We are a start-up that carries survey sensors and water samplers to places field crews cannot reach safely. We need a heavy-lift cargo quadcopter. The first aircraft must be with crews this season, so we cannot wait for long tooling, and a crew must be able to replace damaged parts with hand tools. It is a premium working tool: reliability comes before price, but money spent on tooling must suit a small series.

Crews drive to site, unpack by hand without tools, fly in rain and dust, and change payloads between flights, also without tools. The pilot needs a steady camera view ahead and straight down. Our payloads already exist, so their bolt pattern, size and supply are fixed.

| Need | Target or limit |
|---|---|
| Volume | 60 a year |
| Payload | 9.1 kg |
| Hover with full payload | 20 minutes |
| Peak lift | at least 1.5 times take-off weight |
| Take-off mass | under 25 kg, for our operating permit |
| Packed for the road | within 1,000 x 800 mm on plan, 600 mm high |
| Payload fixing | four M4 threads on a 100 mm square |
| Payload room above the ground | 200 x 200 mm, 280 mm high |
| Payload supply | 5 to 60 V, up to 60 W |
| Camera | pans 120 degrees each way; tilts from 20 degrees up to straight down; stays level through 30 degrees of roll either way |
| Radio | control, telemetry and video on 2.4 GHz |
| Weather | IP54 |

The designer's answer:

**What 9.1 kg asks of four rotors**

I set a design mass of 10.2 kg for the aircraft. Adding up the pieces with aluminium plates, but without the leads, gives nearer 12.1 kg, so I size the lift for that: 21.2 kg at take-off, 208 N, or 52 N a rotor in hover.

The propeller diameter decides the flight time. A 610 mm disc needs 52^1.5 / √(2 × 1.225 × 0.292) = 443 W of ideal power. At about 60 % overall efficiency, four draw 2,950 W. With 18 inch propellers power rises by 24/18, to 3,930 W, and the same packs last 15 minutes. I take 24 inch.

The propellers hang under the motors. Above the arm, their wake of up to 17 m/s would press on some 250 mm of 30 mm tube with about 1.6 N, 3 % of the lift. Hung below, they also fold back under the tube.

**Energy on the flanks**

Two 6S 24 Ah packs hold 1,066 Wh and weigh 4.25 kg. One on each flank leaves the belly free for payload and the roof free for access. In series they give 44.4 V and 66 A in hover; in parallel the current would double and the heat in the same leads would rise fourfold. One loop plug at the tail closes the series link, so pulling it isolates all the drives.

**Motors without gears**

Peak thrust is 87 N at 4,900 rpm, for 2.6 N m. Scaled by speed squared, hover at 3,790 rpm takes 1.55 N m, against 1.8 N m rated. A 130 rpm/V winding would run at 5,770 rpm unloaded on 44.4 V, so 4,900 leaves 870 rpm for losses and needs no reducer. Its torque constant, 0.073 N m/A, gives 35 A at peak; the controller carries 60 A. I buy stators and magnet rings, and turn the 7075 bases and bells around two 6900 bearings. The lower bearing takes the lift on a shoulder.

**Blades that fold but do not shear their screws**

A blade of about 44 g, centred some 128 mm out, pulls with 0.044 × 0.128 × 513² = 1.5 kN at peak. A 10 mm bush, seated in the hub above and a plate below, takes that in double shear; the screw only clamps metal. The blades are moulded in PA6-GF30. Where the eye is narrowest, two walls of 4.4 × 15 mm carry 11 MPa. The shank keeps the eye's full height, and two flutes keep it thin enough to mould soundly.

**Getting 1.4 m of aircraft into a van**

The motors stand more than 800 mm apart across the aircraft, so fixed arms fail the packing limit even with the propellers off. Plug-off arms would break the power and signal contacts at every site. I fold the arms instead, which keeps the leads whole.

Each arm turns 120 degrees on a hardened 8 mm pin, all four in the same sense, so they pack round the body like a pinwheel. At peak lift the seam sees 87 N × 0.378 m = 33 N m, carried by the meeting end faces, the pin and a sprung hook. The hook's 5 degree wedge locks itself on steel and draws the seam shut; a 4 mm safety pin is the second lock. Disc springs put friction on the hinge, so a folded arm stays put.

The hinge halves are 7075. The arm is a bought 30 x 28 mm carbon tube: where the hinge's spigot ends, 87 N × 0.286 m over 639 mm³ is 39 MPa.

**A box between the arms**

Two 2 mm 6061 plates, 58 mm apart, clamp four milled root blocks. The upper plate carries twist between the front and rear arms, so its service windows have wide corner radii and leave webs between them. Folded side walls and printed PA12 nose, tail and cover close the box.

The payload's 280 mm sets the legs. Carbon tubes of 22 x 20 mm, splayed 41 degrees, put the feet 542 by 702 mm apart and the payload's bolting face about 325 mm above the ground. A clip on each rear leg offers a point for tying a payload lead.

**Changing a payload by hand**

A hook would let a sensor swing, and bolting straight to the belly needs a tool. A 3 mm slide enters two grooved rails from the side, meets a stop pin and is caught by a sprung plunger. It fits either way round. At peak lift the payload weighs 9.1 × 9.81 × 1.6 = 143 N; taken sideways on the 5.95 mm plunger, that is 5.1 MPa in shear.

**A steady picture**

Three direct-drive gimbal motors hang on silicone dampers below and ahead of the nose. Each gives 0.02 N m continuously, against an estimated need of 0.01, still to be tested. Printed lugs stop each axis just past its range. The leads pass through the hollow shafts.

**Leads through moving joints, and rain**

Each arm's power pair and signal lead run inside the tube. Three loose turns pay out 42 mm as the arm folds, and a conduit keeps them out of the seam. Closed-cell foam seals the body, pods and camera ball, the hinge bores drain at their low point, and a membrane vent lets the barometers breathe.

**Made sixty at a time**

At 240 arms a year, milling, turning, laser cutting and powder printing need no dies and can start at once. The pods are milled 6061 because they clamp the tube and cool the controller: 3 % lost from 738 W is 22 W. Only the blades and rubber feet get moulds. Packs, avionics, camera, plugs and tubes are bought.

**Assembly and service**

Arms, boards, gimbal and rails are built on the bench. Root blocks, leg sockets, trays and rails go on the lower plate, then boards, inner hinges, walls, ends and roof. Legs, gimbal and arms follow. The board plugs go in through the roof windows before the cover closes. A whole propeller comes off with four screws.

**Check against the brief**

- Volume: the processes suit 60 a year; unit cost is not costed. Delivery this season and a fitting tooling cost are not shown: both hang on the blade and foot moulds, whose price and lead time are to be confirmed before release.
- Repair with hand tools: met for propellers, legs and gimbal. An arm's leads are potted at its root, and their 15.5 mm plug cannot pass the 13 mm conduit in the fold. So a spare arm must come wired, with its inner hinge, and also needs fresh sealant.
- Payload of 9.1 kg: hover torque is within the motor's rating; the loaded structure is to be tested.
- Hover time: missed, by the sum. 22 Ah packs, 0.35 kg lighter in all, would miss it: 0.95 × 977 Wh / 2,880 W is 19.3 minutes with 5 % left. The 24 Ah ones give 0.95 × 1,066 Wh / 2,950 W, or 20.6 minutes, but without the leads. I put those at 0.45 kg: 2,950 × (21.65 / 21.2)^1.5 = 3,040 W, or 20.0 minutes. The arms' 8 degree upsweep tilts the rotors, which adds 1.5 %, and the payload may draw 60 W: 3,150 W, or 19.3 minutes. So the packs must grow: 26 Ah ones, 0.35 kg heavier in all, would give 20.4. That is little to spare on a guessed efficiency, so the power must be measured in a hover at full weight before they are ordered, and still larger ones taken if it is higher. Their trays may then have to grow. With 5.4 kg I estimate 27 minutes on 26 Ah packs.
- Peak lift: not shown yet. With the leads, the tilt and 26 Ah packs, 4 × 87 × cos 8° / 216 = 1.60 at the packs' nominal voltage, under a tenth above the limit on an estimated thrust. It is to be tested there and on nearly empty packs; if it falls short, the motors need a faster winding.
- Take-off mass: met, 21.2 kg, or about 21.7 with the leads and 22.0 with 26 Ah packs as well.
- Packed size: met, about 640 x 800 mm, 524 mm high. Pins, levers and blades all work by hand.
- Payload fixing and room: met, M4 posts on 100 mm; 280 mm of payload leaves about 45 mm to the ground.
- Payload change without tools: met for the slide, not yet shown for the plug. Each payload keeps its own slide and coded plug. The aircraft comes with one of each, and I supply another pair with every further payload. The plug is not in the model yet and must be added.
- Payload supply: met by rating. At 5 V the 12 A runs through one of the socket's pins to each pole, rated at 16 A. The converter sits under the screwed top cover, where a setting by hand would need a tool and could send 60 V into a 5 V sensor. So the plug on each payload's lead carries a code on the other two pins: a resistor sets the voltage, and a link switches the converter on. Without the link it stays off.
- Camera: ranges met, pan 150 degrees each way, tilt 25 up to 90 down, roll 40 each way; steadiness in flight is to be tested.
- Radio: fitted for 2.4 GHz; range is to be tested.
- IP54: to be tested. The camera ball is my first suspect: rain falls on its seam, and can reach its lead hole through the hollow tilt shaft. A ring of 1 mm foam, squeezed to 0.7, closes the seam; soft sealant fills the hole and seats the ball's screws.

The weak spots are hard landings and the blade eye. At 2 g on two diagonal feet a leg sees 208 N × 0.263 m over 331 mm³, 165 MPa, and I estimate 194 MPa in the upper plate against a yield of 240. At the edge of the blade's bore, an eye 10 mm tall would see about 60 MPa at peak. Wet PA6-GF30 breaks near 110 MPa, so that eye would not hold twice the peak pull, as a propeller's root should. Thicker walls would not mould soundly, so the eye is 15 mm tall, and the hub's post grows with it: twice the pull gives 2 × 60 × 10/15 = 80 MPa. A closer sum must confirm that before the mould is cut, and a spin test before flight. Drop and spin tests come first.

design.py (build123d, millimetres) builds the pieces and their assembly, and ends with product, the parts list, where each made piece names the folder of its shop programs. Its other words: bodies: what moves as one, the first standing still; joins: how the copies of a body hold; joints: a tree, each at 0 in the pose drawn; stops: copies that meet at the end of a range; springs: their two ends; cables: drawn only; order: each copy with the way it comes from, and how far; show: about six seconds of the product at work; carries: the load of its use; yearly: how many are made in a year; spec: the ratings, loads, sizes and flows of such a product; drives: what moves each axis; tools: tool points with their payload; balances: it walks, flies, swims or balances. Part 1 of 4:

FILE: design.py
"""Heavy-lift cargo quadcopter: folding arms, underslung 24 inch propellers, flank packs, ball camera. The nose points to -y."""
import functools
from math import acos, atan, atan2, cos, degrees, hypot, pi, radians, sin, tan

from build123d import *


# ---------------------------------------------------------------- sizes
PITCH = {2: 0.4, 2.5: 0.45, 3: 0.5, 4: 0.7, 6: 1}  # ISO 261 coarse
CLEAR = {2: 2.4, 2.5: 2.9, 3: 3.4, 4: 4.5}  # ISO 273 medium
LEAD_IN, BOND_GAP = 0.5, 0.03  # a bonded pin or bearing has this much play for its retaining compound
INSERT_D, INSERT_L = 4, 4
GASKET_SHEET, GASKET_T, FOAM_SHEET, FOAM_T = 1, 0.7, 2, 1.35  # thin and thick closed-cell foam, free and squeezed
RIVET_D, RIVET_HOLE = 3.2, 3.3

# Body
BODY_W, BODY_L, PLATE = 93, 314, 2
FLOOR_Z, ROOM_H = 352, 58
BELLY_Z, ROOF_Z = FLOOR_Z - PLATE, FLOOR_Z + ROOM_H
TOP_Z = ROOF_Z + PLATE
WALL_X, WALL_T, WALL_L, WALL_LIP, WALL_BEND, TAB_L, TAB_YS = 43, 1.5, 180, 8, 45, 12, (-80, -45, 0, 45, 80)
POST_X, POST_Y, POST_D, POST_THREAD = 39, 25, 6, 10
SERVICE_W, SERVICE_L, SERVICE_R, SERVICE_D = 69, 60, 15, 48  # a service window over each board and a round one over the autopilot
RIM_W, COVER_H, COVER_ROOM, PANEL_W, PANEL_SINK, SEALING_WASHER = 4, 4.2, 1.9, 71, 0.6, (7, 3.2, 0.5)
COVER_RIB_W, COVER_RIB_L, COVER_RIB_LEAD, ROOF_SCREW_ROOM = 14, 250, 1, 9
COVER_Z = TOP_Z + FOAM_T
PANELS = ((-143, -6), (25, 143))
CAP_W, CAP_WALL, NOSE_L, CHIN, TAIL_L, TAIL_H = 88, 2, 6, 14, 38, 50
CAP_LUG_X, CAP_LUG_Y, CAP_LUG_W, CAP_LUG_H = 26, 149.5, 9, 7
CHEEK_X, CHEEK_T, LEDGE_H, END_SEAL_W, CORNER_SEAL_W, CORNER_SEAL_US = 35, 3, 4, 3, 6, (41, 75)

# Corners: u runs outward along the diagonal, v to its left; s runs along the arm.
DIAGONAL_Y, ARM_Z, UPSWEEP = 80, 377, 8
HEADINGS = (-45, 45, 135, -135)
ARM_NAMES = ("front right", "rear right", "rear left", "front left")
ROOT_BACK, ROOT_W, ROOT_SHOULDER, ROOT_END = 36, 44, 84, 112
BARREL_D, BARREL_FLATS, ROOT_BORE, WIRE_BORE, ROOT_SCREW_S = 40, 38, 34, 25, 104
ROOT_WALL, ROOT_SKIN, ROOT_POCKET_END, ROOT_POCKET_R = 2, 5.5, 78, 6.5
ROOT_TOP_SPOTS, ROOT_COVER_SPOT = [(42, -11), (42, 11)], (55.5, 0)
ROOT_FOOT_SPOTS = [(u, v) for u in (48, 70) for v in (-8.5, 8.5)]
ROOT_SCREW_HOLE, DRAIN_S, DRAIN_D = 4.1, 89, 3  # the close holes clock the arm; the drain lies at the lowest point of its bore
SUMP_D, SUMP_L = 30, 13  # the wide end of the inner hinge's bore
ARM_LEAD_D, ARM_LEAD_Y, SIGNAL_D, SIGNAL_Z, GUARD_D = 4, 3.5, 2, 5.5, 13

# Fold: x runs along the arm from the seam.
SEAM_S, TUBE_D, TUBE_BORE, RING_D, RING_L = 197, 30, 28, 48, 10
HEAD_L, OUTER_L, TUBE_SPIGOT, TUBE_SPIGOT_D, MOUTH, TUBE_RIVET_X = 21, 56, 36, 27.85, 1, 64
KNUCKLE_Y, KNUCKLE_R, KNUCKLE_EASE, TONGUE_H, FORK_H, FORK_PLAY, FORK_FLOOR, LUG_FILLET = -24, 8, 6, 18, 29, 0.2, 14, 3.1
PIN_D, PIN_COLLAR, PIN_PLAY, PIN_HEX, PIN_HEAD, PIN_M, PIN_THREAD, RELIEF_D, RELIEF_W = 8, 10, 0.03, 12, 3, 6, 10.5, 4.5, 1.5
HINGE_BUSH_D, HINGE_BUSH_L, HINGE_WASHER_D, DISC_D, DISC_T, DISC_FITTED = 10, 8, 14, 12.5, 1.4, 1.5  # two nested disc springs, 1.7 high when free
LATCH_Y, CATCH_X, PIVOT_X, CLEVIS_D, LUG_R, LUG_GAP, LUG_H, SLOT_Y = 21, -16, 8, 5, 4.5, 10.4, 18, 15.5
CLIP_GROOVE, CLIP_D, CLIP_T, CLIP_PLAY = 4, 9, 0.7, 0.1  # DIN 6799
LEVER_W, LEVER_NOSE, LEVER_TAIL, LEVER_Y, LEVER_BACK, LEVER_BORE = 10, -28, 26, 22.5, 29.5, 5.03
HOOK_Y, HOOK_WEDGE, THROAT_Y, HEEL_X, HEEL_Y, LEVER_FILLET = 18.5, 5, 25.5, 1.5, 16, 2.1
SAFETY_X, SAFETY_D, SAFETY_L, SAFETY_HOLE, SAFETY_WAY = -6.5, 4, 22, 4.1, 5.4
SPRING_X, SPRING_SEAT_D, SPRING_FOOT_Y, SPRING_TOP_Y = 18, 8, 14, 26
LATCH_SPRING = {"wire": 1, "outer": 7.5, "active_coils": 5.5, "free_length": 15.5, "fitted_length": SPRING_TOP_Y - SPRING_FOOT_Y}
FOLD_RANGE = 2 * degrees(atan(FORK_FLOOR / KNUCKLE_R))
LATCH_RANGE = degrees(acos((TUBE_D / 2 - LATCH_Y) / hypot(LEVER_TAIL, LEVER_Y - LATCH_Y)) - atan2(LEVER_TAIL, LEVER_Y - LATCH_Y))

# Pod: the origin is where the motor's axis crosses the tube's.
MOTOR_S, POD_REAR, POD_NOSE, TUBE_END, BORE_END_R = 575, -80, 41, -46, 6
POD_TOP, POD_KEEL, POD_FACE, POD_FLOOR, POD_ROOF = 17, -17.5, -14, -10, 8.5
SLEEVE_HALF, POD_HALF, POD_NOSE_HALF, POD_BULGE_R = 22, 34.5, 17, 45
SEAT_D, POD_RIVET_X = TUBE_D - 0.06, -63  # the seat is tight on the tube before the halves meet
CROWN = [(POD_REAR, 7), (-52, 7), (-35, 16), (POD_NOSE, 16)]  # edge of the flat top; the flanks fall from it at 45 degrees
KEEL = [(POD_REAR, 8), (-52, 8), (-28, 21), (0, 30)]
POD_ROOM_END, POD_ROOM_HALF = 31, 14
POD_SCREWS = [(x, side * y) for x, y in ((-75, 18.3), (-50, 18.3), (35.5, 12.5)) for side in (-1, 1)]
POD_SCREW_SEAT, POD_SCREW_WELL = 3, 6
LIMITER_SPOTS, LIMITER_D = POD_SCREWS[-2:], 6  # washers that limit the gasket's squeeze in front, as the tube does behind
GILL_XS, GILL_W, GILL_Y, GILL_FLOOR, GILL_SLANT = range(-24, 25, 6), 3, 19.5, 2, 15
NICK_XS, NICK_W, NICK_Y, NICK_FLOOR = (-69, -64.5, -60, -55.5), 2.5, 15.5, 7.5
STEP_X, STEP_W, STEP_DEEP, COLLAR_X, COLLAR_DEEP = -37, 3, 4, -72, 0.5
RIB_ZS, RIB_GAP, RIB_DEEP, RIB_L = (7, 11), 2, 1, 30
FIN_XS, FIN_YS, FIN_GAP, FIN_H = range(-21, 30, 5), (-7.5, -2.5, 2.5, 7.5), 2, 2.5
LAMP_WAY_W, LAMP_WAY_H, LENS_L = 11, 6, 8
ESC_L, ESC_W, ESC_T, ESC_PAD, ESC_THREAD, ESC_SPOTS = 60, 26, 4, 1, 3.8, [(-25, 9), (15, -10)]
PHASE_X, PHASE_D, PHASE_HOLE, PHASE_SLEEVE_L = 23, 3, 4, 4
PHASE_SPOTS, PHASE_PLUG, PHASE_PIN, PHASE_SEAM = [(PHASE_X, y) for y in (-5, 0, 5)], (7, 17), (3.5, 5.5), -3

# Motor, in the pod's coordinates. Its inside is that of a 6215 outrunner
MOTOR_D, BAND_TOP, BAND_END, BAND_BORE = 69, -23, -45, 66
STATOR_D, STATOR_BORE, STATOR_TOP, STATOR_H, YOKE_D, SLOTS, POLES, AIR_GAP = 62, 38, -24, 15, 43, 24, 28, 0.3
BASE_D, BASE_T, BASE_HUB_D, BASE_END, BASE_SPIGOT_D, BASE_SPIGOT_H, MOTOR_PCD, MOTOR_THREAD = 58, 2.5, 41, -40, 25, 1.5, 32, 7.5
SHAFT_D, BEARING_D, BEARING_W, RACE_D, UPPER_BEARING, BEARING_LAND = 10, 22, 6, 13.8, -24, 19  # bearing 6900
SHAFT_HEAD_D, SHAFT_HEAD_H, SHAFT_THREAD, COLLAR_D, RETAINER_T = 12, 2, 9, 13, 1.5
BELL_LIP, BELL_LIP_BORE, BELL_FLOOR, BELL_FACE, BELL_END, BELL_HUB_D, BELL_HUB_TOP = -41, 63, -46.5, -49, -51, 29, -43
BEARING_SEAT, UPPER_SEAT, SPIGOT_SEAT = BEARING_D + BOND_GAP, UPPER_BEARING - 0.1, (BASE_SPIGOT_D + 0.1, BASE_SPIGOT_H + 0.5)
BELL_BORE, VENTS, VENT_D, VENT_PCD = 9.96, 8, 12, 45

# Folding propeller, 24 x 9.2 inch: 52 N at 3,790 rpm in hover with the full payload, 87 N and 2.6 N m at 4,900 rpm
PROP_D, PROP_PITCH, BLADE_PIVOT, EYE_R, EYE_T, SHANK_HALF, SHANK_L, WASHER_T = 610, 234, 24, 9.5, 15, 9, 10, 1
BUSH_D, BUSH_SEAT, BUSH_SPIGOT, BUSH_PLAY, WAVE_GAP, WAVE_WASHER = 10, 1.5, 6, 0.03, 0.7, (20, 10.5, 0.5)
HUB_T, HUB_D, HUB_END_R, HUB_POST_D, HUB_PCD, HUB_PLATE_T = 7, 29, 11, 26, 20, 2
BLADE_Z = BELL_END - HUB_T - WASHER_T - EYE_T / 2
HUB_END = BLADE_Z - EYE_T / 2 - WASHER_T - WAVE_GAP
BLADE_RANGE = 90 + degrees(acos((HUB_POST_D / 2 + SHANK_HALF) / BLADE_PIVOT))
BLADE_EDGE, BLADE_DROOP, LAND_CROWN, SHANK_BLEND = 1, 3.5, 0.03, 10
BLADE_ROWS = [  # radius, leading edge, trailing edge, thickness, land at both edges
    *[(radius, SHANK_HALF, -SHANK_HALF, EYE_T, EYE_T, 0) for radius in (BLADE_PIVOT + SHANK_L, 37)], (50, 11.5, -13, 8.5, 6, 0.35), (66, 16, -19, 4.4, BLADE_EDGE, 0.75),
    (84, 19, -24, 4.3, BLADE_EDGE, 0.95), (105, 20, -27.5, 4.2, BLADE_EDGE, 1), (135, 20.5, -26.5, 4, BLADE_EDGE, 1), (195, 21.5, -18, 3.3, BLADE_EDGE, 1),
    (260, 23, -7, 2.5, BLADE_EDGE, 1), (285, 20, -3, 2.1, BLADE_EDGE, 1), (PROP_D / 2, 8, -1, 1.5, BLADE_EDGE, 1)]
EDGE_RIB, MIDDLE_RIB, FLUTE_SKIN, FLUTE_RAMP, FLUTE_END, FLUTE_R, FLUTE_DRAFT = 4.2, 3.6, 3.4, 2.5, 70, 1.3, 0.75  # two flutes core the shank out from below
BLADE_SECTIONS = 72
ROTOR_ANGLES, ROTOR_SENSES = (-62, 76, 81, 67), (-1, 1, -1, 1)  # +1: anticlockwise from above

# Legs: t runs down the leg from where its axis leaves the belly.
LEG_U, LEG_SPLAY, LEG_D, LEG_BORE, FOOT_D, FOOT_SOCKET_D, FOOT_SEAT = 101, 41, 22, 20, 50, 21.2, 5
SOCKET_D, SOCKET_BORE, SOCKET_TOP, SOCKET_FLOOR, SOCKET_NECK, SOCKET_END, FLANGE_BACK, FLANGE_T = 28, 22.05, -7, -4, 6, 30, 42, 8
EAR_W, EAR_OUT, PINCH_T, PINCH_OUT, SLIT_W, SLIT_END = 16, 21.5, 23, 16, 2, 16
LEG_CLIP_T, LEG_CLIP_D, LEG_CLIP_L, LEG_CLIP_OUT, LEG_CLIP_W, LEG_CLIP_SCREW = 240, 28, 12, 28, 10, 17
FOOT_T = (BELLY_Z - FOOT_D / 2) / cos(radians(LEG_SPLAY))

# Packs
PACK_W, PACK_L, PACK_H, PACK_X, PACK_R, PAD_T = 64, 188, 71, 82.5, 4, 2
TRAY_T, TRAY_BEND, TRAY_IN, TRAY_HOOD, TRAY_STOP = 2, 2, 33, 16, 12
HOOD_GAP, HOOD_PAD, END_GAP = 4, (56, 10, 6), 2  # the pad presses on any pack from 69 to 73 high
TRAY_Z = BELLY_Z - TRAY_T
STRAP_Y, STRAP_W, STRAP_T = 58, 20, 1.5
SOCKET_AT, SOCKET_SIZE, PLUG_L, PLUG_GRIP = (62, 109), (24, 20, 12), 18, 0.04
SOCKET_SPOTS = [(-1, -6), (8, 3)]
COUPLER_AT, COUPLER_D, COUPLER_L, CHARGE_AT, CHARGE_L = (144, 110, 399), 10, 14, (129, 108, 372), 16
BALANCE_AT, BALANCE_SIZE = (57, 37), (12, 19, 6)
LINK_AT, BLADE_ANTENNA_AT, ANTENNA_LEAN = (20, 171), (3, 187), 21
LINK_FLANGE, LINK_SPOTS, LINK_PAD, LINK_TAIL = (46, 20, 2.5), [(-17, 0), (17, 0)], 6.5, 8
WHIP_X, WHIP_Y, SMA_D, SMA_NUT, SMA_L = 12, 143, 6.35, 2, 7  # SMA bulkhead, 1/4-36
INLET_XS, INLET_Z, INLET_D, GROMMET_D, BUTTON_Z, BUTTON_D = (-28, -14, 14, 28), 372, 10, 9, 364, 8
BREATHER_Y, BREATHER_D, BREATHER_L, WEEP_SPOTS, WEEP_D = 171, 12, 10, [(-30, 180), (30, 180)], 2
MAST_Y, MAST_BASE_D, MAST_BASE_T, MAST_PCD, MAST_BOSS_D, MAST_D, MAST_GRIP = -127, 30, 4.5, 21, 9, 4, 12
PUCK_D, PUCK_H, PUCK_Z, PUCK_PLATE_D, PUCK_PLATE_T = 62, 15, 509, 24, 3
MAST_Z, MAST_PAD_D, MAST_SCREW_Z = COVER_Z + COVER_H - PANEL_SINK, 38, 1
NOSE_INLET = (-3, 398)

# Boards and avionics
STANDOFF_H, STANDOFF_D, BOARD_T, DECK_SPACER, DECK_T, BOBBIN_H = 8, 4.2, 1.6, 17, 1.5, 8
BOARD_Z, BOARD_R, BOARD_HOLE = BELLY_Z + STANDOFF_H, 3, 3.2
POWER_Y, POWER_SIZE, POWER_SPOTS = 60, (76, 60), [(x, y) for x in (-29, 29) for y in (-25, 25)]
REGULATOR_Y, REGULATOR_SIZE, REGULATOR_SPOTS = -63, (68, 60), [(x, y) for x in (-29, 29) for y in (-25, 25)]
DECK_Z = BOARD_Z + BOARD_T + DECK_SPACER
PILOT_TRAY, BOBBIN_SPOTS, PILOT_SIZE, PILOT_SPOTS = (64, 50), [(x, y) for x in (-27, 27) for y in (-20, 20)], (42, 46, 24), [(x, y) for x in (-15, 15) for y in (-17, 17)]
PILOT_Z, CARRIER_H = BOARD_Z + BOBBIN_H + DECK_T, 12
CONVERTER_X, CONVERTER_SIZE, RADIO_X, RADIO_SIZE, UNIT_SPOTS = -15, (34, 42, 15), 18, (26, 42, 11), [(0, -15), (0, 15)]
SUPPLY_VOLTS, PEAK_AMPS, PEAK_TORQUE, PEAK_THRUST, PEAK_RPM = 44.4, 35, 2.6, 87, 4900  # of the packs in series; amperes, N m, N and rpm of one rotor
XT30, XT60, QS8 = (10.2, 5.2, 18, 5, 1.8), (15.5, 8.2, 24, 7.2, 4.5), (26, 13, 36, 13, 6.3)  # length, width, height when mated, pitch of the pins, their holes
ARM_OUTLETS, MAIN_INLET, AUX_OUTLETS, SENSE_OUTLET = [(26, -10.5), (26, 11.5), (-26, 11.5), (-26, -10.5)], (0, 20), [(-16, -24), (16, -24)], (0, -25)
BACKUP_OUTLET, RADIO_OUTLET = (-19.5, 25.5), (19.5, 25.5)
REGULATOR_INLET, BACKUP_INLET, PILOT_OUTLETS, TWELVE_OUTLET = (16, 25), (-17, -25.5), [(-17, 25.5), (-4, 25.5)], (-1.8, -25.5)
XA_PITCH, XA_BUS, XA_FIVE, XA_TWELVE = 2.5, 2, 3, 4  # JST XA: its pitch, and its number of pins for 44.4, 5 and 12 V

# Belly mount
RAIL_Y, RAIL_W, RAIL_H, RAIL_L, RAIL_SCREW_Y, GROOVE_DEEP, GROOVE_W, GROOVE_DROP = 55, 15, 11, 126, 65, 5, 3.3, 6.85
SLIDE_L, SLIDE_W, SLIDE_T, PAYLOAD_SQUARE, STOP_D, STOP_Y, CLINCH_D = 116, 119.6, 3, 100, 3, 58, 5.4
FLARE, FLARE_L, PAYLOAD_POST_H = 1.7, 8, 15
STOP_X, SLIDE_Z, RAIL_RELIEF, RAIL_PAD = -(SLIDE_L + STOP_D) / 2, TRAY_Z - GROOVE_DROP, 2.5, 14
BOSS_W, BOSS_END, PLUNGER_D, PLUNGER_TIP, PLUNGER_HEAD, PLUNGER_FLOOR, PLUNGER_STROKE = 14, 88, 5.95, 56, 9, 85, 6
PLUNGER_BORE, STEM_BORE, PLUNGER_THREAD, KNOB_D, KNOB_L, KNOB_THREAD = 6, 3.2, 7, 12, 10, 6
PLUNGER_SPRING = {"wire": 0.5, "outer": 5.5, "active_coils": 10, "free_length": 26, "fitted_length": PLUNGER_FLOOR - PLUNGER_TIP - PLUNGER_HEAD}
OUTLET_Y, OUTLET_D, OUTLET_LEAD_D = -108, 12, 2.4

# Gimbal: the origin is the middle of the ball.
GIMBAL_Y, GIMBAL_Z, BALL_D, BALL_WALL, BALL_SEAM, BALL_FLAT, WINDOW_Y, GLASS_D, GLASS_T = -218, 249, 69, 2, -17, 28.5, -32.5, 20, 1.5
BRACKET_W, BRACKET_T, BRACKET_FRONT, BRACKET_REAR, BRACKET_WAY_Y, WAY_D = 27, 6, -228, -124, -140, 6
BRACKET_SPOTS, HEAD_YS = [(x, y) for x in (-8, 8) for y in (-130, -150)], (-210, -174)
HEAD_D, HEAD_H, HEAD_PCD, DAMPER_PLATE, DAMPER_SQUARE, DAMPER_H, DAMPER_NECK = 50, 12, 42, 72, 55, 14, 7
HEAD_Z = BELLY_Z - BRACKET_T - HEAD_H - GIMBAL_Z
HANGER_Z = HEAD_Z - 2 * PLATE - DAMPER_H
SERVO_D, SERVO_H, SERVO_PCD, SERVO_BORE, HUB_WAY_D, HUB_BUSH_BORE = 28, 14, 19, 5, 10, 8
PAN_CUP_D, ROLL_Y, TILT_X, YOKE_T, YOKE_W = 44, 57, 29.5, 4.5, 20
ROLL_BEND_R, ROLL_GROOVE_W, ROLL_GROOVE_DEEP, ROLL_WINDOW = 14, 4, 2.5, (42, 80)  # the window lies between these angles of the bend
PAN_STOP_SPOT, PAN_LUG, ROLL_LUG, TILT_LUG = (0, -17), (70, 110), (90, 270), (67, 228)  # the lugs stop each axis 5 degrees past its range
GIMBAL_PLUG = (14, 8, 4.5)
CAMERA_W, CAMERA_SPOTS, BALL_SPOTS = 22, [(4, -7), (4, 7)], [(0, -24.5), (0, 24.5)]


# ---------------------------------------------------------------- places
def ring(pcd, count=4, start=45):
    return [(pcd / 2 * cos(radians(start + 360 * k / count)), pcd / 2 * sin(radians(start + 360 * k / count))) for k in range(count)]


def fourfold(x, y):
    return [(i * x, j * y) for i in (-1, 1) for j in (-1, 1)]


def shifted(spots, x=0, y=0):
    return [(a + x, b + y) for a, b in spots]


def at_corners(spots):
    """Plan positions of points (u, v) at all four corners."""
    return [tuple((corner * Pos(*spot)).position)[:2] for corner in CORNERS for spot in spots]


def level(z):
    return Plane.XY.offset(z)


def under(z):
    """A plane that looks down and keeps x; its y is the piece's -y."""
    return Plane((0, 0, z), (1, 0, 0), (0, 0, -1))


def flipped(spots):
    return [(x, -y) for x, y in spots]


CORNERS = [Location((0, DIAGONAL_Y * (1 if heading > 0 else -1), 0), (0, 0, heading)) for heading in HEADINGS]
RISE = Pos(0, 0, ARM_Z - FLOOR_Z) * Rot(0, -UPSWEEP, 0)  # the arm's axis in the root block
LEAN = Pos(LEG_U, 0, 0) * Rot(0, 180 - LEG_SPLAY, 0)  # the leg's axis in its socket: z down the leg, x toward the body
ROOTS = [corner * Pos(0, 0, FLOOR_Z) for corner in CORNERS]
HIPS = [corner * Pos(0, 0, BELLY_Z) for corner in CORNERS]
ARMS = [root * RISE for root in ROOTS]
LEGS = [hip * LEAN for hip in HIPS]
FOLDS = [arm * Pos(SEAM_S, 0, 0) for arm in ARMS]
PODS = [arm * Pos(MOTOR_S, 0, 0) for arm in ARMS]
ROTORS = [pod * Rot(0, 0, angle) for pod, angle in zip(PODS, ROTOR_ANGLES)]
BLADES = [rotor * Rot(0, 0, half) * Pos(BLADE_PIVOT, 0, BLADE_Z) for rotor in ROTORS for half in (0, 180)]
GIMBAL = Pos(0, GIMBAL_Y, GIMBAL_Z)
SERVOS = [GIMBAL * Pos(0, 0, HANGER_Z) * Rot(180, 0, 0), GIMBAL * Pos(0, ROLL_Y, 0) * Rot(90, 0, 0), GIMBAL * Pos(TILT_X, 0, 0) * Rot(0, -90, 0)]
OVER, TO_FRONT, TO_REAR, TO_LEFT = Rot(180, 0, 0), Rot(90, 0, 0), Rot(-90, 0, 0), Rot(0, -90, 0)  # turn +z that way
POST_SPOTS, RAIL_SPOTS, CAP_SPOTS = fourfold(POST_X, POST_Y), fourfold(POST_X, RAIL_SCREW_Y), fourfold(CAP_LUG_X, CAP_LUG_Y)
COVER_SPOTS = POST_SPOTS + at_corners([ROOT_COVER_SPOT]) + CAP_SPOTS
MAST_SPOTS, PAYLOAD_SPOTS = shifted(ring(MAST_PCD), y=MAST_Y), fourfold(PAYLOAD_SQUARE / 2, PAYLOAD_SQUARE / 2)
BOARD_SPOTS = shifted(POWER_SPOTS, y=POWER_Y) + shifted(REGULATOR_SPOTS, y=REGULATOR_Y)
TAB_SPOTS = [(side * (WALL_X + WALL_T / 2), y) for side in (-1, 1) for y in TAB_YS]
PACK_SOCKETS = [Pos(SOCKET_AT[0], SOCKET_AT[1], TOP_Z), Pos(-SOCKET_AT[0], SOCKET_AT[1], TOP_Z + SOCKET_SIZE[2]) * Rot(0, 180, 0)]
PACK_SOCKET_SPOTS = [(side * x, y) for side in (1, -1) for x, y in shifted(SOCKET_SPOTS, *SOCKET_AT)]
DECK_SPOTS = shifted(UNIT_SPOTS, CONVERTER_X) + shifted(UNIT_SPOTS, RADIO_X)
BASE_UP = (Align.CENTER, Align.CENTER, Align.MIN)


# ---------------------------------------------------------------- sketches and holes
def outline(corners):
    """A polygon; a third number rounds that corner."""
    with BuildSketch() as sketch:
        Polygon(*[corner[:2] for corner in corners], align=None)
        for x, y, radius in [corner for corner in corners if len(corner) == 3]:
            fillet(sketch.vertices().sort_by_distance((x, y, 0))[0], radius)
    return sketch.sketch


def both_sides(half):
    """A polygon that is symmetric about x."""
    return outline([*half, *[(x, -y, *radius) for x, y, *radius in reversed(half)]])


def panel(x0, x1, y0, y1, radius=0):
    return outline([(x, y, radius) if radius else (x, y) for x, y in ((x0, y0), (x1, y0), (x1, y1), (x0, y1))])


def discs(spots, d):
    with BuildSketch() as sketch:
        with Locations(*spots):
            Circle(d / 2)
    return sketch.sketch


def sector(inside, outside, start, end):
    """The part of a ring between two angles."""
    angles = [radians(start + (end - start) * k / 3) for k in range(4)]
    with BuildSketch() as sketch:
        Circle(outside / 2)
        Circle(inside / 2, mode=Mode.SUBTRACT)
        add(outline([(0, 0), *[(outside * cos(angle), outside * sin(angle)) for angle in angles]]), mode=Mode.INTERSECT)
    return sketch.sketch


def boss(plane, sketch, height, mode=Mode.ADD):
    extrude(plane * sketch, height, dir=plane.z_dir, mode=mode)


def pocket(plane, sketch, depth):
    boss(plane, sketch, -depth, Mode.SUBTRACT)


def drill(plane, spots, d, depth):
    pocket(plane, discs(spots, d), depth)


def tap(plane, spots, d, depth):
    """A blind tapped hole: the core drill goes two pitches past the thread."""
    drill(plane, spots, d, depth)
    drill(plane, spots, d - PITCH[d], depth + 2 * PITCH[d])


def lathe(profile, axis=Axis.Z, mode=Mode.ADD):
    """Revolves (diameter, place along the axis) pairs."""
    plane = Plane.XZ if axis == Axis.Z else Plane((0, 0, 0), (0, 1, 0), (0, 0, -1))
    revolve(plane * outline([(d / 2, *rest) for d, *rest in profile]), axis, mode=mode)


def turned(profile):
    with BuildPart() as part:
        lathe(profile)
    return part.part


def sleeve(outside, bore, height):
    return turned([(bore, 0), (outside, 0), (outside, height), (bore, height)])


def flat(sketch, thickness):
    with BuildPart() as part:
        boss(Plane.XY, sketch, thickness)
    return part.part


# ---------------------------------------------------------------- body
def shoulder_u(z):
    """Where the root block's slanted face lies at a height above the lower plate."""
    return (ROOT_SHOULDER - (z - ARM_Z + FLOOR_Z) * sin(radians(UPSWEEP))) / cos(radians(UPSWEEP))


def make_lower_plate():
    with BuildPart() as part:
        with BuildSketch():
            RectangleRounded(BODY_W, BODY_L, 2)
            with Locations(*CORNERS):
                add(panel(ROOT_BACK, shoulder_u(0), -ROOT_W / 2, ROOT_W / 2, 2))
            with Locations(*TAB_SPOTS):
                Rectangle(WALL_T + 0.2, TAB_L + 0.3, mode=Mode.SUBTRACT)
        extrude(amount=PLATE)
        top = level(PLATE)
        drill(top, at_corners(ROOT_FOOT_SPOTS) + RAIL_SPOTS, CLEAR[4], PLATE)
        drill(top, POST_SPOTS + CAP_SPOTS + BRACKET_SPOTS, CLEAR[3], PLATE)
        drill(top, BOARD_SPOTS + BOBBIN_SPOTS, STANDOFF_D, PLATE)
        drill(top, [(-WHIP_X, WHIP_Y), (WHIP_X, WHIP_Y)], 6.5, PLATE)
        drill(top, [(0, OUTLET_Y)], OUTLET_D + 0.2, PLATE)
        drill(top, [(0, BRACKET_WAY_Y)], GROMMET_D, PLATE)
    return part.part


def make_upper_plate():
    """The webs between its windows carry the twist between the front and the rear arms"""
    (x, y), (length, width, _) = SOCKET_AT, SOCKET_SIZE
    with BuildPart() as part:
        with BuildSketch():
            RectangleRounded(BODY_W, BODY_L, 2)
            add(panel(-x - length / 2 - 1, x + length / 2 + 1, y - width / 2 - 1, y + width / 2, 3))  # ears for the pack sockets
            with Locations((0, POWER_Y), (0, REGULATOR_Y)):
                RectangleRounded(SERVICE_W, SERVICE_L, SERVICE_R, mode=Mode.SUBTRACT)
            Circle(SERVICE_D / 2, mode=Mode.SUBTRACT)
            with Locations(*TAB_SPOTS):
                Rectangle(WALL_T + 0.2, TAB_L + 0.3, mode=Mode.SUBTRACT)
        extrude(amount=PLATE)
        drill(level(PLATE), at_corners(ROOT_TOP_SPOTS), CLEAR[4], PLATE)
        drill(level(PLATE), COVER_SPOTS + PACK_SOCKET_SPOTS, CLEAR[3], PLATE)
    return part.part


def wall_tabs():
    with BuildSketch() as sketch:
        with Locations(*[(y, 0) for y in TAB_YS]):
            Rectangle(TAB_L, ROOM_H + 2 * (PLATE - 0.2))
    return sketch.sketch


def make_side_wall():
    """Its lips lie flat on the corner seals; its long edges are bedded in sealant"""
    t, end, out, up = WALL_T, WALL_L / 2, cos(radians(WALL_BEND)), sin(radians(WALL_BEND))
    half = [(end, 0, 2 * t), (end + WALL_LIP * out, WALL_LIP * up), (end + WALL_LIP * out - t * up, WALL_LIP * up + t * out), (end - t * tan(radians(WALL_BEND / 2)), t, t)]
    with BuildPart() as part:
        boss(Plane.XZ.offset(-ROOM_H / 2), outline([*half, *[(-x, *rest) for x, *rest in reversed(half)]]), ROOM_H)
        boss(Plane.XY, wall_tabs(), t)
    return part.part


def make_standoff():
    with BuildPart() as part:
        Cylinder(POST_D / 2, ROOM_H, align=BASE_UP)
        tap(level(ROOM_H), [(0, 0)], 3, POST_THREAD)
        tap(under(0), [(0, 0)], 3, POST_THREAD)
    return part.part


def cover_plan(inset=0):
    return panel(inset - BODY_W / 2, BODY_W / 2 - inset, inset - BODY_L / 2, BODY_L / 2 - inset, 5 - inset)


def make_cover_gasket():
    """Soft closed-cell EPDM foam (ASTM D1056 2A1), which the cover squeezes by a third."""
    with BuildPart() as part:
        boss(Plane.XY, cover_plan(), FOAM_SHEET)
        pocket(level(FOAM_SHEET), cover_plan(RIM_W), FOAM_SHEET)
    return part.part


def make_end_seal():
    """Lies between a plate and the ledge of the nose or the tail"""
    return flat(panel(-CHEEK_X, CHEEK_X, -END_SEAL_W / 2, END_SEAL_W / 2), FOAM_SHEET)


def make_corner_seal():
    """Lies on a root block's side; a side wall's lip or a cheek squeezes it by a third"""
    return flat(panel(-CORNER_SEAL_W / 2, CORNER_SEAL_W / 2, -ROOM_H / 2, ROOM_H / 2), FOAM_SHEET)


def make_top_cover():
    rim = BODY_W / 2 - RIM_W
    rib = [(rim - COVER_RIB_W, -FOAM_T), (rim - COVER_RIB_LEAD, -FOAM_T), (rim, 0), (rim, COVER_ROOM), (rim - COVER_RIB_W, COVER_ROOM)]
    with BuildPart() as part:
        boss(Plane.XY, cover_plan(), COVER_H)
        fillet(part.edges().group_by(Axis.Z)[-1], 3.5)
        pocket(level(COVER_ROOM), cover_plan(RIM_W), COVER_ROOM)
        for y0, y1 in PANELS:
            pocket(level(COVER_H), panel(-PANEL_W / 2, PANEL_W / 2, y0, y1, 2), PANEL_SINK)
        for turn in (0, 180):  # ribs that keep the rim down on the gasket between the screws
            boss(Plane.XZ.rotated((0, 0, turn)).offset(-COVER_RIB_L / 2), outline(rib), COVER_RIB_L)
        drill(level(COVER_ROOM), at_corners(ROOT_TOP_SPOTS), ROOF_SCREW_ROOM, COVER_ROOM + FOAM_T)
        boss(level(-FOAM_T), discs(COVER_SPOTS, 6.2), COVER_ROOM + FOAM_T)  # pads that limit the gasket's squeeze
        boss(level(-FOAM_T), discs([(0, MAST_Y)], MAST_PAD_D), COVER_ROOM + FOAM_T)  # the mast stands on the upper plate through this one
        drill(level(MAST_SCREW_Z), MAST_SPOTS, 6.4, COVER_H)
        drill(level(COVER_H), COVER_SPOTS + MAST_SPOTS, CLEAR[3], COVER_H + FOAM_T)
    return part.part


def cap_spigot(side):
    """What reaches between the plates from the nose (-1) or the tail (+1): cheeks and ledges for the seals, and lugs for heat-set inserts"""
    inward = lambda *depths: sorted(-side * depth for depth in depths)
    reach = lambda x: BODY_L / 2 - DIAGONAL_Y - x - (ROOT_W / 2 + FOAM_T) / cos(radians(45))
    inner, outer, edge, lug = CHEEK_X, CHEEK_X + CHEEK_T, CAP_W / 2 - 1.5, BODY_L / 2 - CAP_LUG_Y
    cheek = [(inner, -CAP_WALL), (edge, -CAP_WALL), (edge, 0), (outer, 0), (outer, reach(outer)), (inner, reach(inner))]
    for hand in (-1, 1):
        boss(level(PLATE), outline([(hand * x, -side * depth) for x, depth in cheek]), ROOM_H)
    for z, way in ((PLATE, 1), (PLATE + ROOM_H, -1)):
        boss(level(z), panel(-inner, inner, *inward(-CAP_WALL, END_SEAL_W)), way * LEDGE_H)
        for x in (-CAP_LUG_X, CAP_LUG_X):
            boss(level(z), panel(x - CAP_LUG_W / 2, x + CAP_LUG_W / 2, *inward(-3 if side > 0 else 1 - NOSE_L, lug + CAP_LUG_W / 2), 1), way * CAP_LUG_H)
            drill(level(z), [(x, -side * lug)], INSERT_D, -way * CAP_LUG_H)
        pocket(level(z), panel(-inner, inner, *inward(0, END_SEAL_W)), -way * FOAM_T)


def make_nose():
    """The origin is the front edge of the belly."""
    half, top = CAP_W / 2, ROOM_H + 2 * PLATE
    with BuildPart() as part:
        boss(Plane.XZ, outline([(-half, -CHIN, 16), (half, -CHIN, 16), (half, top, 5), (-half, top, 5)]), NOSE_L)
        fillet(part.edges().group_by(Axis.Y)[0], 4)
        boss(Plane.XZ, panel(4 - half, half - 4, PLATE + 1, top - PLATE - 1, 4), NOSE_L - CAP_WALL, Mode.SUBTRACT)
        boss(Plane.XZ, panel(-BRACKET_W / 2 - 0.3, BRACKET_W / 2 + 0.3, -CHIN, 0), NOSE_L, Mode.SUBTRACT)
        cap_spigot(-1)
        drill(Plane.XZ.offset(NOSE_L), [(NOSE_INLET[0], NOSE_INLET[1] - BELLY_Z)], WAY_D, CAP_WALL)
    return part.part


def make_tail():
    """The origin is the rear edge of the belly."""
    half, top, wall = CAP_W / 2, ROOM_H + 2 * PLATE, CAP_WALL
    side, back = Plane.YZ.offset(-half), Plane((0, TAIL_L, 0), (-1, 0, 0), (0, 1, 0))
    (link_x, link_y), (link_l, link_w, *_) = shifted([LINK_AT], y=-BODY_L / 2)[0], QS8
    with BuildPart() as part:
        boss(side, outline([(0, 0), (TAIL_L, 0, 6), (TAIL_L, TAIL_H, 3), (3, TAIL_H), (3, top), (0, top)]), CAP_W)
        boss(Plane.XY, outline([(-half, 0), (half, 0), (half, TAIL_L, 6), (-half, TAIL_L, 6)]), top, Mode.INTERSECT)
        with BuildPart(mode=Mode.SUBTRACT):
            boss(side, outline([(0, wall), (TAIL_L - wall, wall, 4), (TAIL_L - wall, TAIL_H - wall, 1), (0, TAIL_H - wall)]), CAP_W)
            boss(Plane.XY, outline([(wall - half, 0), (half - wall, 0), (half - wall, TAIL_L - wall, 5), (wall - half, TAIL_L - wall, 5)]), top, Mode.INTERSECT)
        cap_spigot(1)
        boss(level(TAIL_H), discs(shifted(LINK_SPOTS, link_x, link_y), 8.5), -7)
        boss(level(TAIL_H), discs(shifted(LINK_SPOTS, link_x, link_y), LINK_PAD), FOAM_T)  # pads that limit the gasket's squeeze
        drill(level(TAIL_H + FOAM_T), shifted(LINK_SPOTS, link_x, link_y), INSERT_D, INSERT_L + 1)
        pocket(level(top), panel(link_x - link_l / 2 - 0.1, link_x + link_l / 2 + 0.1, link_y - link_w / 2 - 0.1, link_y + link_w / 2 + 0.1), top - TAIL_H + LINK_TAIL)
        drill(level(TAIL_H), shifted([BLADE_ANTENNA_AT], y=-BODY_L / 2), 6.5, wall)
        drill(back, [(x, INLET_Z - BELLY_Z) for x in INLET_XS], INLET_D, wall)
        drill(back, [(0, BUTTON_Z - BELLY_Z)], BUTTON_D + 0.3, wall)
        drill(level(wall), [(0, BREATHER_Y - BODY_L / 2)], BREATHER_D + 0.3, wall)
        drill(level(wall), shifted(WEEP_SPOTS, y=-BODY_L / 2), WEEP_D, wall)
    return part.part


def make_link_gasket():
    """Foam under the link socket's flange"""
    length, width, *_ = QS8
    with BuildPart() as part:
        with BuildSketch():
            SlotOverall(*LINK_FLANGE[:2])
            RectangleRounded(length + 0.2, width + 0.2, 0.3, mode=Mode.SUBTRACT)
            SlotCenterToCenter(2 * LINK_SPOTS[1][0], LINK_PAD + 0.2, mode=Mode.SUBTRACT)
        extrude(amount=FOAM_SHEET)
    return part.part


def make_mast_base():
    """It is bedded in sealant on the cover"""
    with BuildPart() as part:
        lathe(MAST_BASE)
        drill(level(MAST_BASE_T + MAST_GRIP), [(0, 0)], MAST_D + 0.1, MAST_GRIP)
        drill(level(MAST_BASE_T), ring(MAST_PCD), 3, MAST_BASE_T)
    return part.part


def make_mast_head():
    with BuildPart() as part:
        lathe(MAST_HEAD)
        drill(level(PUCK_PLATE_T + MAST_GRIP), [(0, 0)], MAST_D + 0.1, MAST_GRIP)
    return part.part


def mast_profile(d, flange):
    top = flange + MAST_GRIP
    return [(0, 0), (d, 0), (d, flange - 1), (d - 2, flange), (MAST_BOSS_D + 2, flange), (MAST_BOSS_D, flange + 1), (MAST_BOSS_D, top - 1), (MAST_BOSS_D - 2, top), (0, top)]


MAST_BASE, MAST_HEAD = mast_profile(MAST_BASE_D, MAST_BASE_T), mast_profile(PUCK_PLATE_D, PUCK_PLATE_T)


# ---------------------------------------------------------------- pack trays
TRAY_X0, TRAY_X1, TRAY_END, TRAY_WALL_H = PACK_X - PACK_W / 2, PACK_X + PACK_W / 2, PACK_L / 2 + END_GAP, PAD_T + PACK_H + HOOD_GAP
TRAY_WINDOWS = [(TRAY_X0 + 11, TRAY_X1 - 11, y0, y1, 6) for y0, y1 in ((-80, -24), (-14, 42))]


def tray_tab():
    """The part of the floor that is bolted under the lower plate, with its screw holes"""
    with BuildSketch() as sketch:
        add(outline([(TRAY_IN, -73, 4), (TRAY_X0 + 1, -88), (TRAY_X0 + 1, 88), (TRAY_IN, 73, 4)]))
        add(discs([spot for spot in POST_SPOTS if spot[0] > 0], CLEAR[3]), mode=Mode.SUBTRACT)
        add(discs([spot for spot in RAIL_SPOTS if spot[0] > 0], CLEAR[4]), mode=Mode.SUBTRACT)
    return sketch.sketch


def tray_cutouts():
    with BuildSketch() as sketch:
        add(panel(TRAY_X0 - 3, TRAY_X0, STRAP_Y - STRAP_W / 2 - 1, STRAP_Y + STRAP_W / 2 + 1, 0.5))
        for window in TRAY_WINDOWS:
            add(panel(*window))
    return sketch.sketch


@functools.cache
def make_right_tray():
    """The front wall hooks over the pack's nose and presses on it with a foam pad; the rear lip stops it. The origin is on the belly."""
    t, end, high, inner, outer = TRAY_T, TRAY_END, TRAY_WALL_H, TRAY_BEND, TRAY_BEND + TRAY_T
    with BuildPart() as part:
        boss(Plane.YZ.offset(TRAY_X0), outline([
            (end + t, TRAY_STOP), (end, TRAY_STOP), (end, 0, inner), (-end, 0, inner), (-end, high, inner), (TRAY_HOOD - end, high),
            (TRAY_HOOD - end, high + t), (-end - t, high + t, outer), (-end - t, -t, outer), (end + t, -t, outer)]), PACK_W)
        boss(level(-t), tray_tab(), t)
        pocket(Plane.XY, tray_cutouts(), t)
    return part.part


def make_left_tray():
    with BuildPart() as part:
        add(make_right_tray().mirror(Plane.YZ))
    return part.part


def make_pack_pad():
    return flat(panel(2 - PACK_W / 2, PACK_W / 2 - 2, 5 - PACK_L / 2, PACK_L / 2 - 5, 4), PAD_T)


# ---------------------------------------------------------------- arm root and fold
def across_arm(s):
    """A plane of the root block that looks out along the arm; its x is v."""
    return Plane(RISE * Plane.YZ.offset(s).location)


def barrel_view():
    with BuildSketch() as sketch:
        Circle(BARREL_D / 2)
        Rectangle(BARREL_FLATS, BARREL_D, mode=Mode.INTERSECT)
    return sketch.sketch


def root_hollow():
    return panel(ROOT_WALL - ROOT_W / 2, ROOT_W / 2 - ROOT_WALL, ROOT_SKIN, ROOM_H - ROOT_SKIN, ROOT_POCKET_R)


def make_root_block():
    with BuildPart() as part:
        boss(Plane.XZ.offset(-ROOT_W / 2), outline([(ROOT_BACK, 0), (shoulder_u(0), 0), (shoulder_u(ROOM_H), ROOM_H), (ROOT_BACK, ROOM_H)]), ROOT_W)
        boss(across_arm(ROOT_SHOULDER), barrel_view(), ROOT_END - ROOT_SHOULDER)
        pocket(Plane.YZ.offset(ROOT_POCKET_END), root_hollow(), ROOT_POCKET_END - ROOT_BACK)
        drill(across_arm(ROOT_END), [(0, 0)], ROOT_BORE, ROOT_END - ROOT_SHOULDER)
        drill(across_arm(ROOT_SHOULDER), [(0, 0)], WIRE_BORE, 12)
        chamfer(part.edges().filter_by(GeomType.CIRCLE).filter_by(lambda edge: abs(edge.radius - ROOT_BORE / 2) < 0.01).sort_by(Axis.X)[-1], LEAD_IN)
        drill(Plane(RISE * Plane.XZ.offset(ROOT_W / 2).location), [(ROOT_SCREW_S, 0)], ROOT_SCREW_HOLE, ROOT_W)
        drill(Plane(RISE), [(DRAIN_S, 0)], DRAIN_D, BARREL_D / 2)
        drill(level(ROOT_SKIN + 1), ROOT_FOOT_SPOTS, 4, ROOT_SKIN + 1)
        drill(level(ROOM_H), ROOT_TOP_SPOTS, 4, ROOT_SKIN + 1)
        drill(level(ROOM_H), [ROOT_COVER_SPOT], 3, ROOT_SKIN + 1)
    return part.part


def make_root_seal():
    """The inner hinge squeezes its rim, and sealant pots the leads behind it; rain from the fold leaves by the drain in front of it"""
    top = level(FOAM_SHEET)
    with BuildPart() as part:
        boss(Plane.XY, discs([(0, 0)], ROOT_BORE), FOAM_SHEET)
        drill(top, [(-ARM_LEAD_Y, 0), (ARM_LEAD_Y, 0)], ARM_LEAD_D - 0.4, FOAM_SHEET)
        drill(top, [(0, SIGNAL_Z)], SIGNAL_D - 0.2, FOAM_SHEET)
    return part.part


RING_X = ROOT_END - SEAM_S
INNER_END = ROOT_SHOULDER + FOAM_T - SEAM_S
INNER_BODY = [(ROOT_BORE - 1.05, INNER_END), (ROOT_BORE - 0.05, INNER_END + LEAD_IN), (ROOT_BORE - 0.05, RING_X), (RING_D - 2, RING_X), (RING_D, RING_X + 1),
              (RING_D, RING_X + RING_L - 3), (RING_D - 6, RING_X + RING_L), (TUBE_D, RING_X + RING_L), (TUBE_D, -HEAD_L)]
OUTER_BODY = [(TUBE_SPIGOT_D - 1, OUTER_L + TUBE_SPIGOT), (TUBE_SPIGOT_D, OUTER_L + TUBE_SPIGOT - LEAD_IN), (TUBE_SPIGOT_D, OUTER_L), (TUBE_D, OUTER_L), (TUBE_D, HEAD_L)]


def hinge_end(knuckles):
    """A hinge half seen along the arm: the tube, the knuckles (each from z0 to z1) and the block for the latch's lugs."""
    with BuildSketch() as sketch:
        Circle(TUBE_D / 2)
        for z0, z1 in knuckles:
            add(panel(KNUCKLE_Y - KNUCKLE_R, 0, z0, z1))
        add(panel(0, LATCH_Y + LUG_R, -LUG_H / 2, LUG_H / 2))
        fillet([v for v in sketch.vertices() if abs(hypot(v.X, v.Y) - TUBE_D / 2) < 0.01 and abs(v.Y) > 1], LUG_FILLET)
    return sketch.sketch


def hinge_plan(back):
    """A hinge half's head seen from above; it reaches from the seam to x = back."""
    far, top = KNUCKLE_Y - KNUCKLE_R, LATCH_Y + LUG_R
    with BuildSketch() as sketch:
        add(outline([(back, far, KNUCKLE_EASE), (0, far), (0, top, 2), (back, top, LUG_R)]))
        add(discs([(0, KNUCKLE_Y)], 2 * KNUCKLE_R))
    return sketch.sketch


def hinge_ways(way, end):
    """The leads' bore, chamfered at the seam, and the slot for the lever; the half lies toward -x (-1) or +x (1)."""
    lathe([(0, 0), (WIRE_BORE + 2 * MOUTH, 0), (WIRE_BORE, way * MOUTH), (WIRE_BORE, end), (0, end)], Axis.X, Mode.SUBTRACT)
    pocket(level(LUG_GAP / 2), panel(-HEAD_L, HEAD_L, SLOT_Y, LEVER_BACK), LUG_GAP)

FORK_SEAT = TONGUE_H / 2 + WASHER_T
FORK, WEB, TONGUE = [(FORK_SEAT + FORK_PLAY, FORK_H / 2), (-FORK_H / 2, -FORK_SEAT)], [(-FORK_H / 2, FORK_H / 2)], [(-TONGUE_H / 2, TONGUE_H / 2)]


def make_inner_hinge():
    with BuildPart() as part:
        boss(Plane.YZ.offset(-HEAD_L), hinge_end(FORK), HEAD_L + KNUCKLE_R)
        boss(Plane.YZ.offset(-HEAD_L), hinge_end(WEB), HEAD_L - FORK_FLOOR)  # the web that stops the fold
        boss(level(-TUBE_D), hinge_plan(-HEAD_L), 2 * TUBE_D, Mode.INTERSECT)
        lathe([(0, INNER_END), *INNER_BODY, (0, -HEAD_L)], Axis.X)
        hinge_ways(-1, INNER_END)
        drill(Plane.YZ.offset(INNER_END), [(0, 0)], SUMP_D, -SUMP_L)
        drill(Plane.XY, [(0, KNUCKLE_Y)], PIN_D, FORK_H)
        drill(level(FORK_H), [(0, KNUCKLE_Y)], PIN_COLLAR, FORK_H)
        drill(level(LUG_H), [(CATCH_X, LATCH_Y)], CLEVIS_D, 2 * LUG_H)
        drill(level(LUG_H), [(SAFETY_X, LATCH_Y)], SAFETY_HOLE, 2 * LUG_H)
        drill(Plane.XZ.offset(ROOT_BORE), [(ROOT_SCREW_S - SEAM_S, 0)], 4, 2 * ROOT_BORE)
        drill(Plane.XY, [(DRAIN_S - SEAM_S, 0)], DRAIN_D, ROOT_BORE)
    return part.part


def make_outer_hinge():
    """The tube is bonded on its spigot, and a rivet clocks it."""
    with BuildPart() as part:
        boss(Plane.YZ.offset(-KNUCKLE_R), hinge_end(TONGUE), HEAD_L + KNUCKLE_R)
        boss(level(-TUBE_D), hinge_plan(HEAD_L), 2 * TUBE_D, Mode.INTERSECT)
        lathe([(0, OUTER_L + TUBE_SPIGOT), *OUTER_BODY, (0, HEAD_L)], Axis.X)
        hinge_ways(1, OUTER_L + TUBE_SPIGOT)
        drill(level(FORK_H), [(0, KNUCKLE_Y)], HINGE_BUSH_D, 2 * FORK_H)
        drill(level(LUG_H), [(PIVOT_X, LATCH_Y)], CLEVIS_D, 2 * LUG_H)
        drill(Plane.XZ.offset(-SPRING_FOOT_Y), [(SPRING_X, 0)], SPRING_SEAT_D, SLOT_Y - SPRING_FOOT_Y)
        drill(Plane.XY, [(TUBE_RIVET_X, 0)], RIVET_HOLE, TUBE_D)
    return part.part


def make_arm_tube():
    """Its two holes lie in one line, so that the rotor's axis is parallel to the fold's."""
    with BuildPart() as part:
        lathe([(TUBE_BORE, 0), (TUBE_D, 0), (TUBE_D, TUBE_L), (TUBE_BORE, TUBE_L)], Axis.X)
        drill(Plane.XY, [(TUBE_RIVET_X - OUTER_L, 0), (TUBE_L + POD_RIVET_X - TUBE_END, 0)], RIVET_HOLE, TUBE_D)
    return part.part


PIN_TOP, PIN_STEP = FORK_H / 2 + 0.3, 0.5 - FORK_H / 2
PIN_END = PIN_STEP - PIN_THREAD
PIN_BODY = [(PIN_M - 1, PIN_END), (PIN_M, PIN_END + LEAD_IN), (PIN_M, PIN_STEP), (PIN_D - PIN_PLAY - 0.6, PIN_STEP), (PIN_D - PIN_PLAY, PIN_STEP + 0.3),
            (PIN_D - PIN_PLAY, FORK_SEAT), (PIN_COLLAR - PIN_PLAY, FORK_SEAT), (PIN_COLLAR - PIN_PLAY, PIN_TOP)]


def make_hinge_pin():
    """Its collar slides in the upper lug, so the disc springs clamp tongue and washers on the lower one with 1.2 kN: no end play, and 2.4 N m of friction that keeps a folded arm."""
    with BuildPart() as part:
        boss(level(PIN_TOP), hexagon(PIN_HEX), PIN_HEAD)
        lathe([(0, PIN_END), *PIN_BODY, (0, PIN_TOP)])
        lathe([(RELIEF_D, PIN_STEP), (PIN_D, PIN_STEP), (PIN_D, PIN_STEP - RELIEF_W), (RELIEF_D, PIN_STEP - RELIEF_W)], mode=Mode.SUBTRACT)
    return part.part


def hook_x(y):
    """The hook's face touches the catch and leans by a self-locking angle."""
    return CATCH_X - (CLEVIS_D - PIN_PLAY) / 2 / cos(radians(HOOK_WEDGE)) + (y - LATCH_Y) * tan(radians(HOOK_WEDGE))


def lever_plan():
    """The spring wedges the hook behind the catch and so draws the seam shut. With the arm folded the heel stops the lever 4.5 degrees further in, where the ramp still lifts it over the catch."""
    tail, belly, boss_r = PIVOT_X + LEVER_TAIL, CATCH_X + CLEVIS_D / 2 + 1, LATCH_Y - HEEL_Y
    return outline([
        (LEVER_NOSE, LEVER_BACK, 2), (LEVER_NOSE, THROAT_Y, 1), (hook_x(HOOK_Y) - 2, HOOK_Y), (hook_x(HOOK_Y), HOOK_Y), (hook_x(THROAT_Y), THROAT_Y, LEVER_FILLET),
        (belly, THROAT_Y, LEVER_FILLET), (belly, HEEL_Y + 1.5, 2), (HEEL_X, HEEL_Y), (PIVOT_X + boss_r, HEEL_Y, boss_r - 0.7), (PIVOT_X + boss_r, LEVER_Y, LEVER_FILLET),
        (tail, LEVER_Y), (tail, SPRING_TOP_Y + 1, 2.5), (CATCH_X, LEVER_BACK)])


def make_latch_lever():
    """The safety pin's hole leaves the wedge room to take up wear, but not to lift off the catch."""
    with BuildPart() as part:
        boss(level(-LEVER_W / 2), lever_plan(), LEVER_W)
        drill(level(LEVER_W), [(PIVOT_X, LATCH_Y)], LEVER_BORE, 2 * LEVER_W)
        drill(level(LEVER_W), [(SAFETY_X, LATCH_Y)], SAFETY_WAY, 2 * LEVER_W)
        drill(Plane.XZ.offset(-HEEL_Y), [(SPRING_X, 0)], SPRING_SEAT_D, SPRING_TOP_Y - HEEL_Y)
    return part.part


def coil(spring):
    return sleeve(spring["outer"], spring["outer"] - 2 * spring["wire"], spring["fitted_length"])


def make_latch_spring():
    return coil(LATCH_SPRING)


# ---------------------------------------------------------------- pod
SPLIT = GASKET_T / 2
BORE_END = TUBE_END + BORE_END_R
POD_STEP = BORE_END + 3  # where the motor's face begins


def pod_plan():
    return both_sides([(POD_REAR, SLEEVE_HALF, 2), (TUBE_END, SLEEVE_HALF, 30), (0, POD_HALF, POD_BULGE_R), (POD_NOSE, POD_NOSE_HALF, 2)])


def pod_well():
    """The hollow of the base"""
    return both_sides([(BORE_END - 1, 13, 4.5), (BORE_END + 5, 20.5, 4.5), (0, POD_HALF - 3.5, POD_BULGE_R - 4), (POD_ROOM_END, 17.5, 4.5)])


def pod_room():
    """The hollow of the cover"""
    return panel(BORE_END - 1, POD_ROOM_END, -POD_ROOM_HALF, POD_ROOM_HALF, 3.2)


def flank(start, end, z, way):
    """Cuts both flanks at 45 degrees from an edge of the flat top (way +1) or bottom (-1)."""
    for side in (-1, 1):
        a, b = Vector(start[0], side * start[1], z), Vector(end[0], side * end[1], z)
        out = (b - a).normalized().cross(Vector(0, 0, -side))
        split(bisect_by=Plane(a, z_dir=out + Vector(0, 0, way)), keep=Keep.BOTTOM)


def flanked(edge, z, way):
    """The blank of the cover (way +1) or the base (-1), with flanks along the points of an edge."""
    with BuildPart() as part:
        boss(level(way * SPLIT), pod_plan(), z - way * SPLIT)
        for start, end in zip(edge, edge[1:]):
            flank(start, end, z, way)
    return part.part


def tube_seat():
    lathe([(0, POD_REAR), (SEAT_D, POD_REAR), (SEAT_D, BORE_END, BORE_END_R), (0, BORE_END)], Axis.X, Mode.SUBTRACT)


def phase_plan(play=0):
    (length, width), x = PHASE_PLUG, PHASE_X
    return panel(x - length / 2 - play, x + length / 2 + play, -width / 2 - play, width / 2 + play, 2 + play)


def cross_line(x):
    return (x, -POD_ROOM_HALF - 9), (x, POD_ROOM_HALF + 9)


def rib_line(side):
    """The side of the nose, along which grooves leave ribs standing."""
    corner, back = Vector(POD_NOSE, side * POD_NOSE_HALF), Vector(-POD_NOSE, side * (POD_HALF - POD_NOSE_HALF)).normalized()
    return [tuple(corner + back * along)[:2] for along in (RIB_L, -3)]


def gill_lines(xs, y):
    """Middle lines of the slanted slots in both flanks, from their round ends outward."""
    return [((x, side * y), (x + 20 * sin(radians(GILL_SLANT)), side * (y + 20 * cos(radians(GILL_SLANT))))) for x in xs for side in (-1, 1)]


def fin_lines():
    across = [((x, -POD_ROOM_HALF - 5), (x, POD_ROOM_HALF + 5)) for x in FIN_XS]
    return across + [((FIN_XS[0], y), (FIN_XS[-2], y)) for y in FIN_YS]


def slots(lines, width):
    with BuildSketch() as sketch:
        for a, b in lines:
            SlotCenterPoint(((a[0] + b[0]) / 2, (a[1] + b[1]) / 2), b, width)
    return sketch.sketch


def make_pod_base():
    """A rivet clocks it on the tube and keeps it there while the cover is off. The motor's flange is bedded in sealant round the plug's window"""
    with BuildPart() as part:
        add([flanked(edge, POD_KEEL, -1) for edge in (KEEL[:2], KEEL[1:])])  # neck and body
        pocket(level(POD_FACE), panel(POD_STEP, POD_NOSE, -POD_HALF, POD_HALF), POD_FACE - POD_KEEL)
        tube_seat()
        pocket(Plane.XY, pod_well(), -POD_FLOOR)
        drill(under(POD_FACE), [(0, 0)], *SPIGOT_SEAT)
        drill(Plane.XY, ring(MOTOR_PCD), CLEAR[4], -POD_KEEL)
        pocket(Plane.XY, phase_plan(0.2), -POD_KEEL)
        pocket(level(-NICK_FLOOR), slots(gill_lines(NICK_XS, NICK_Y), NICK_W), -POD_KEEL)
        drill(Plane.XY, [(POD_RIVET_X, 0)], RIVET_HOLE, -POD_KEEL)
        drill(Plane.XY, POD_SCREWS, 3, -POD_KEEL)
    return part.part


def make_pod_cover():
    """The speed controller's heat sink. With the base it clamps the arm tube."""
    with BuildPart() as part:
        add([flanked(edge, POD_TOP, 1) for edge in (CROWN[:2], CROWN[1:])])  # neck and body
        tube_seat()
        pocket(level(POD_ROOF), pod_room(), POD_ROOF)
        pocket(level(LAMP_WAY_H), panel(0, POD_NOSE, -LAMP_WAY_W / 2, LAMP_WAY_W / 2), LAMP_WAY_H)
        pocket(level(POD_TOP), slots(gill_lines(GILL_XS, GILL_Y), GILL_W), POD_TOP - GILL_FLOOR)
        pocket(level(POD_TOP), slots(gill_lines(NICK_XS, NICK_Y), NICK_W), POD_TOP - NICK_FLOOR)
        pocket(level(POD_TOP), slots(fin_lines(), FIN_GAP), FIN_H)
        pocket(level(POD_TOP), slots([cross_line(STEP_X)], STEP_W), STEP_DEEP)
        pocket(level(POD_TOP), slots([cross_line(COLLAR_X)], FIN_GAP), COLLAR_DEEP)
        for z in RIB_ZS:
            pocket(level(z + RIB_GAP), slots([rib_line(-1), rib_line(1)], 2 * RIB_DEEP), RIB_GAP)
        drill(level(POD_TOP), POD_SCREWS, POD_SCREW_WELL, POD_TOP - POD_SCREW_SEAT)
        drill(level(POD_TOP), POD_SCREWS, CLEAR[3], POD_TOP)
        tap(under(POD_ROOF), flipped(ESC_SPOTS), 2.5, ESC_THREAD)
    return part.part
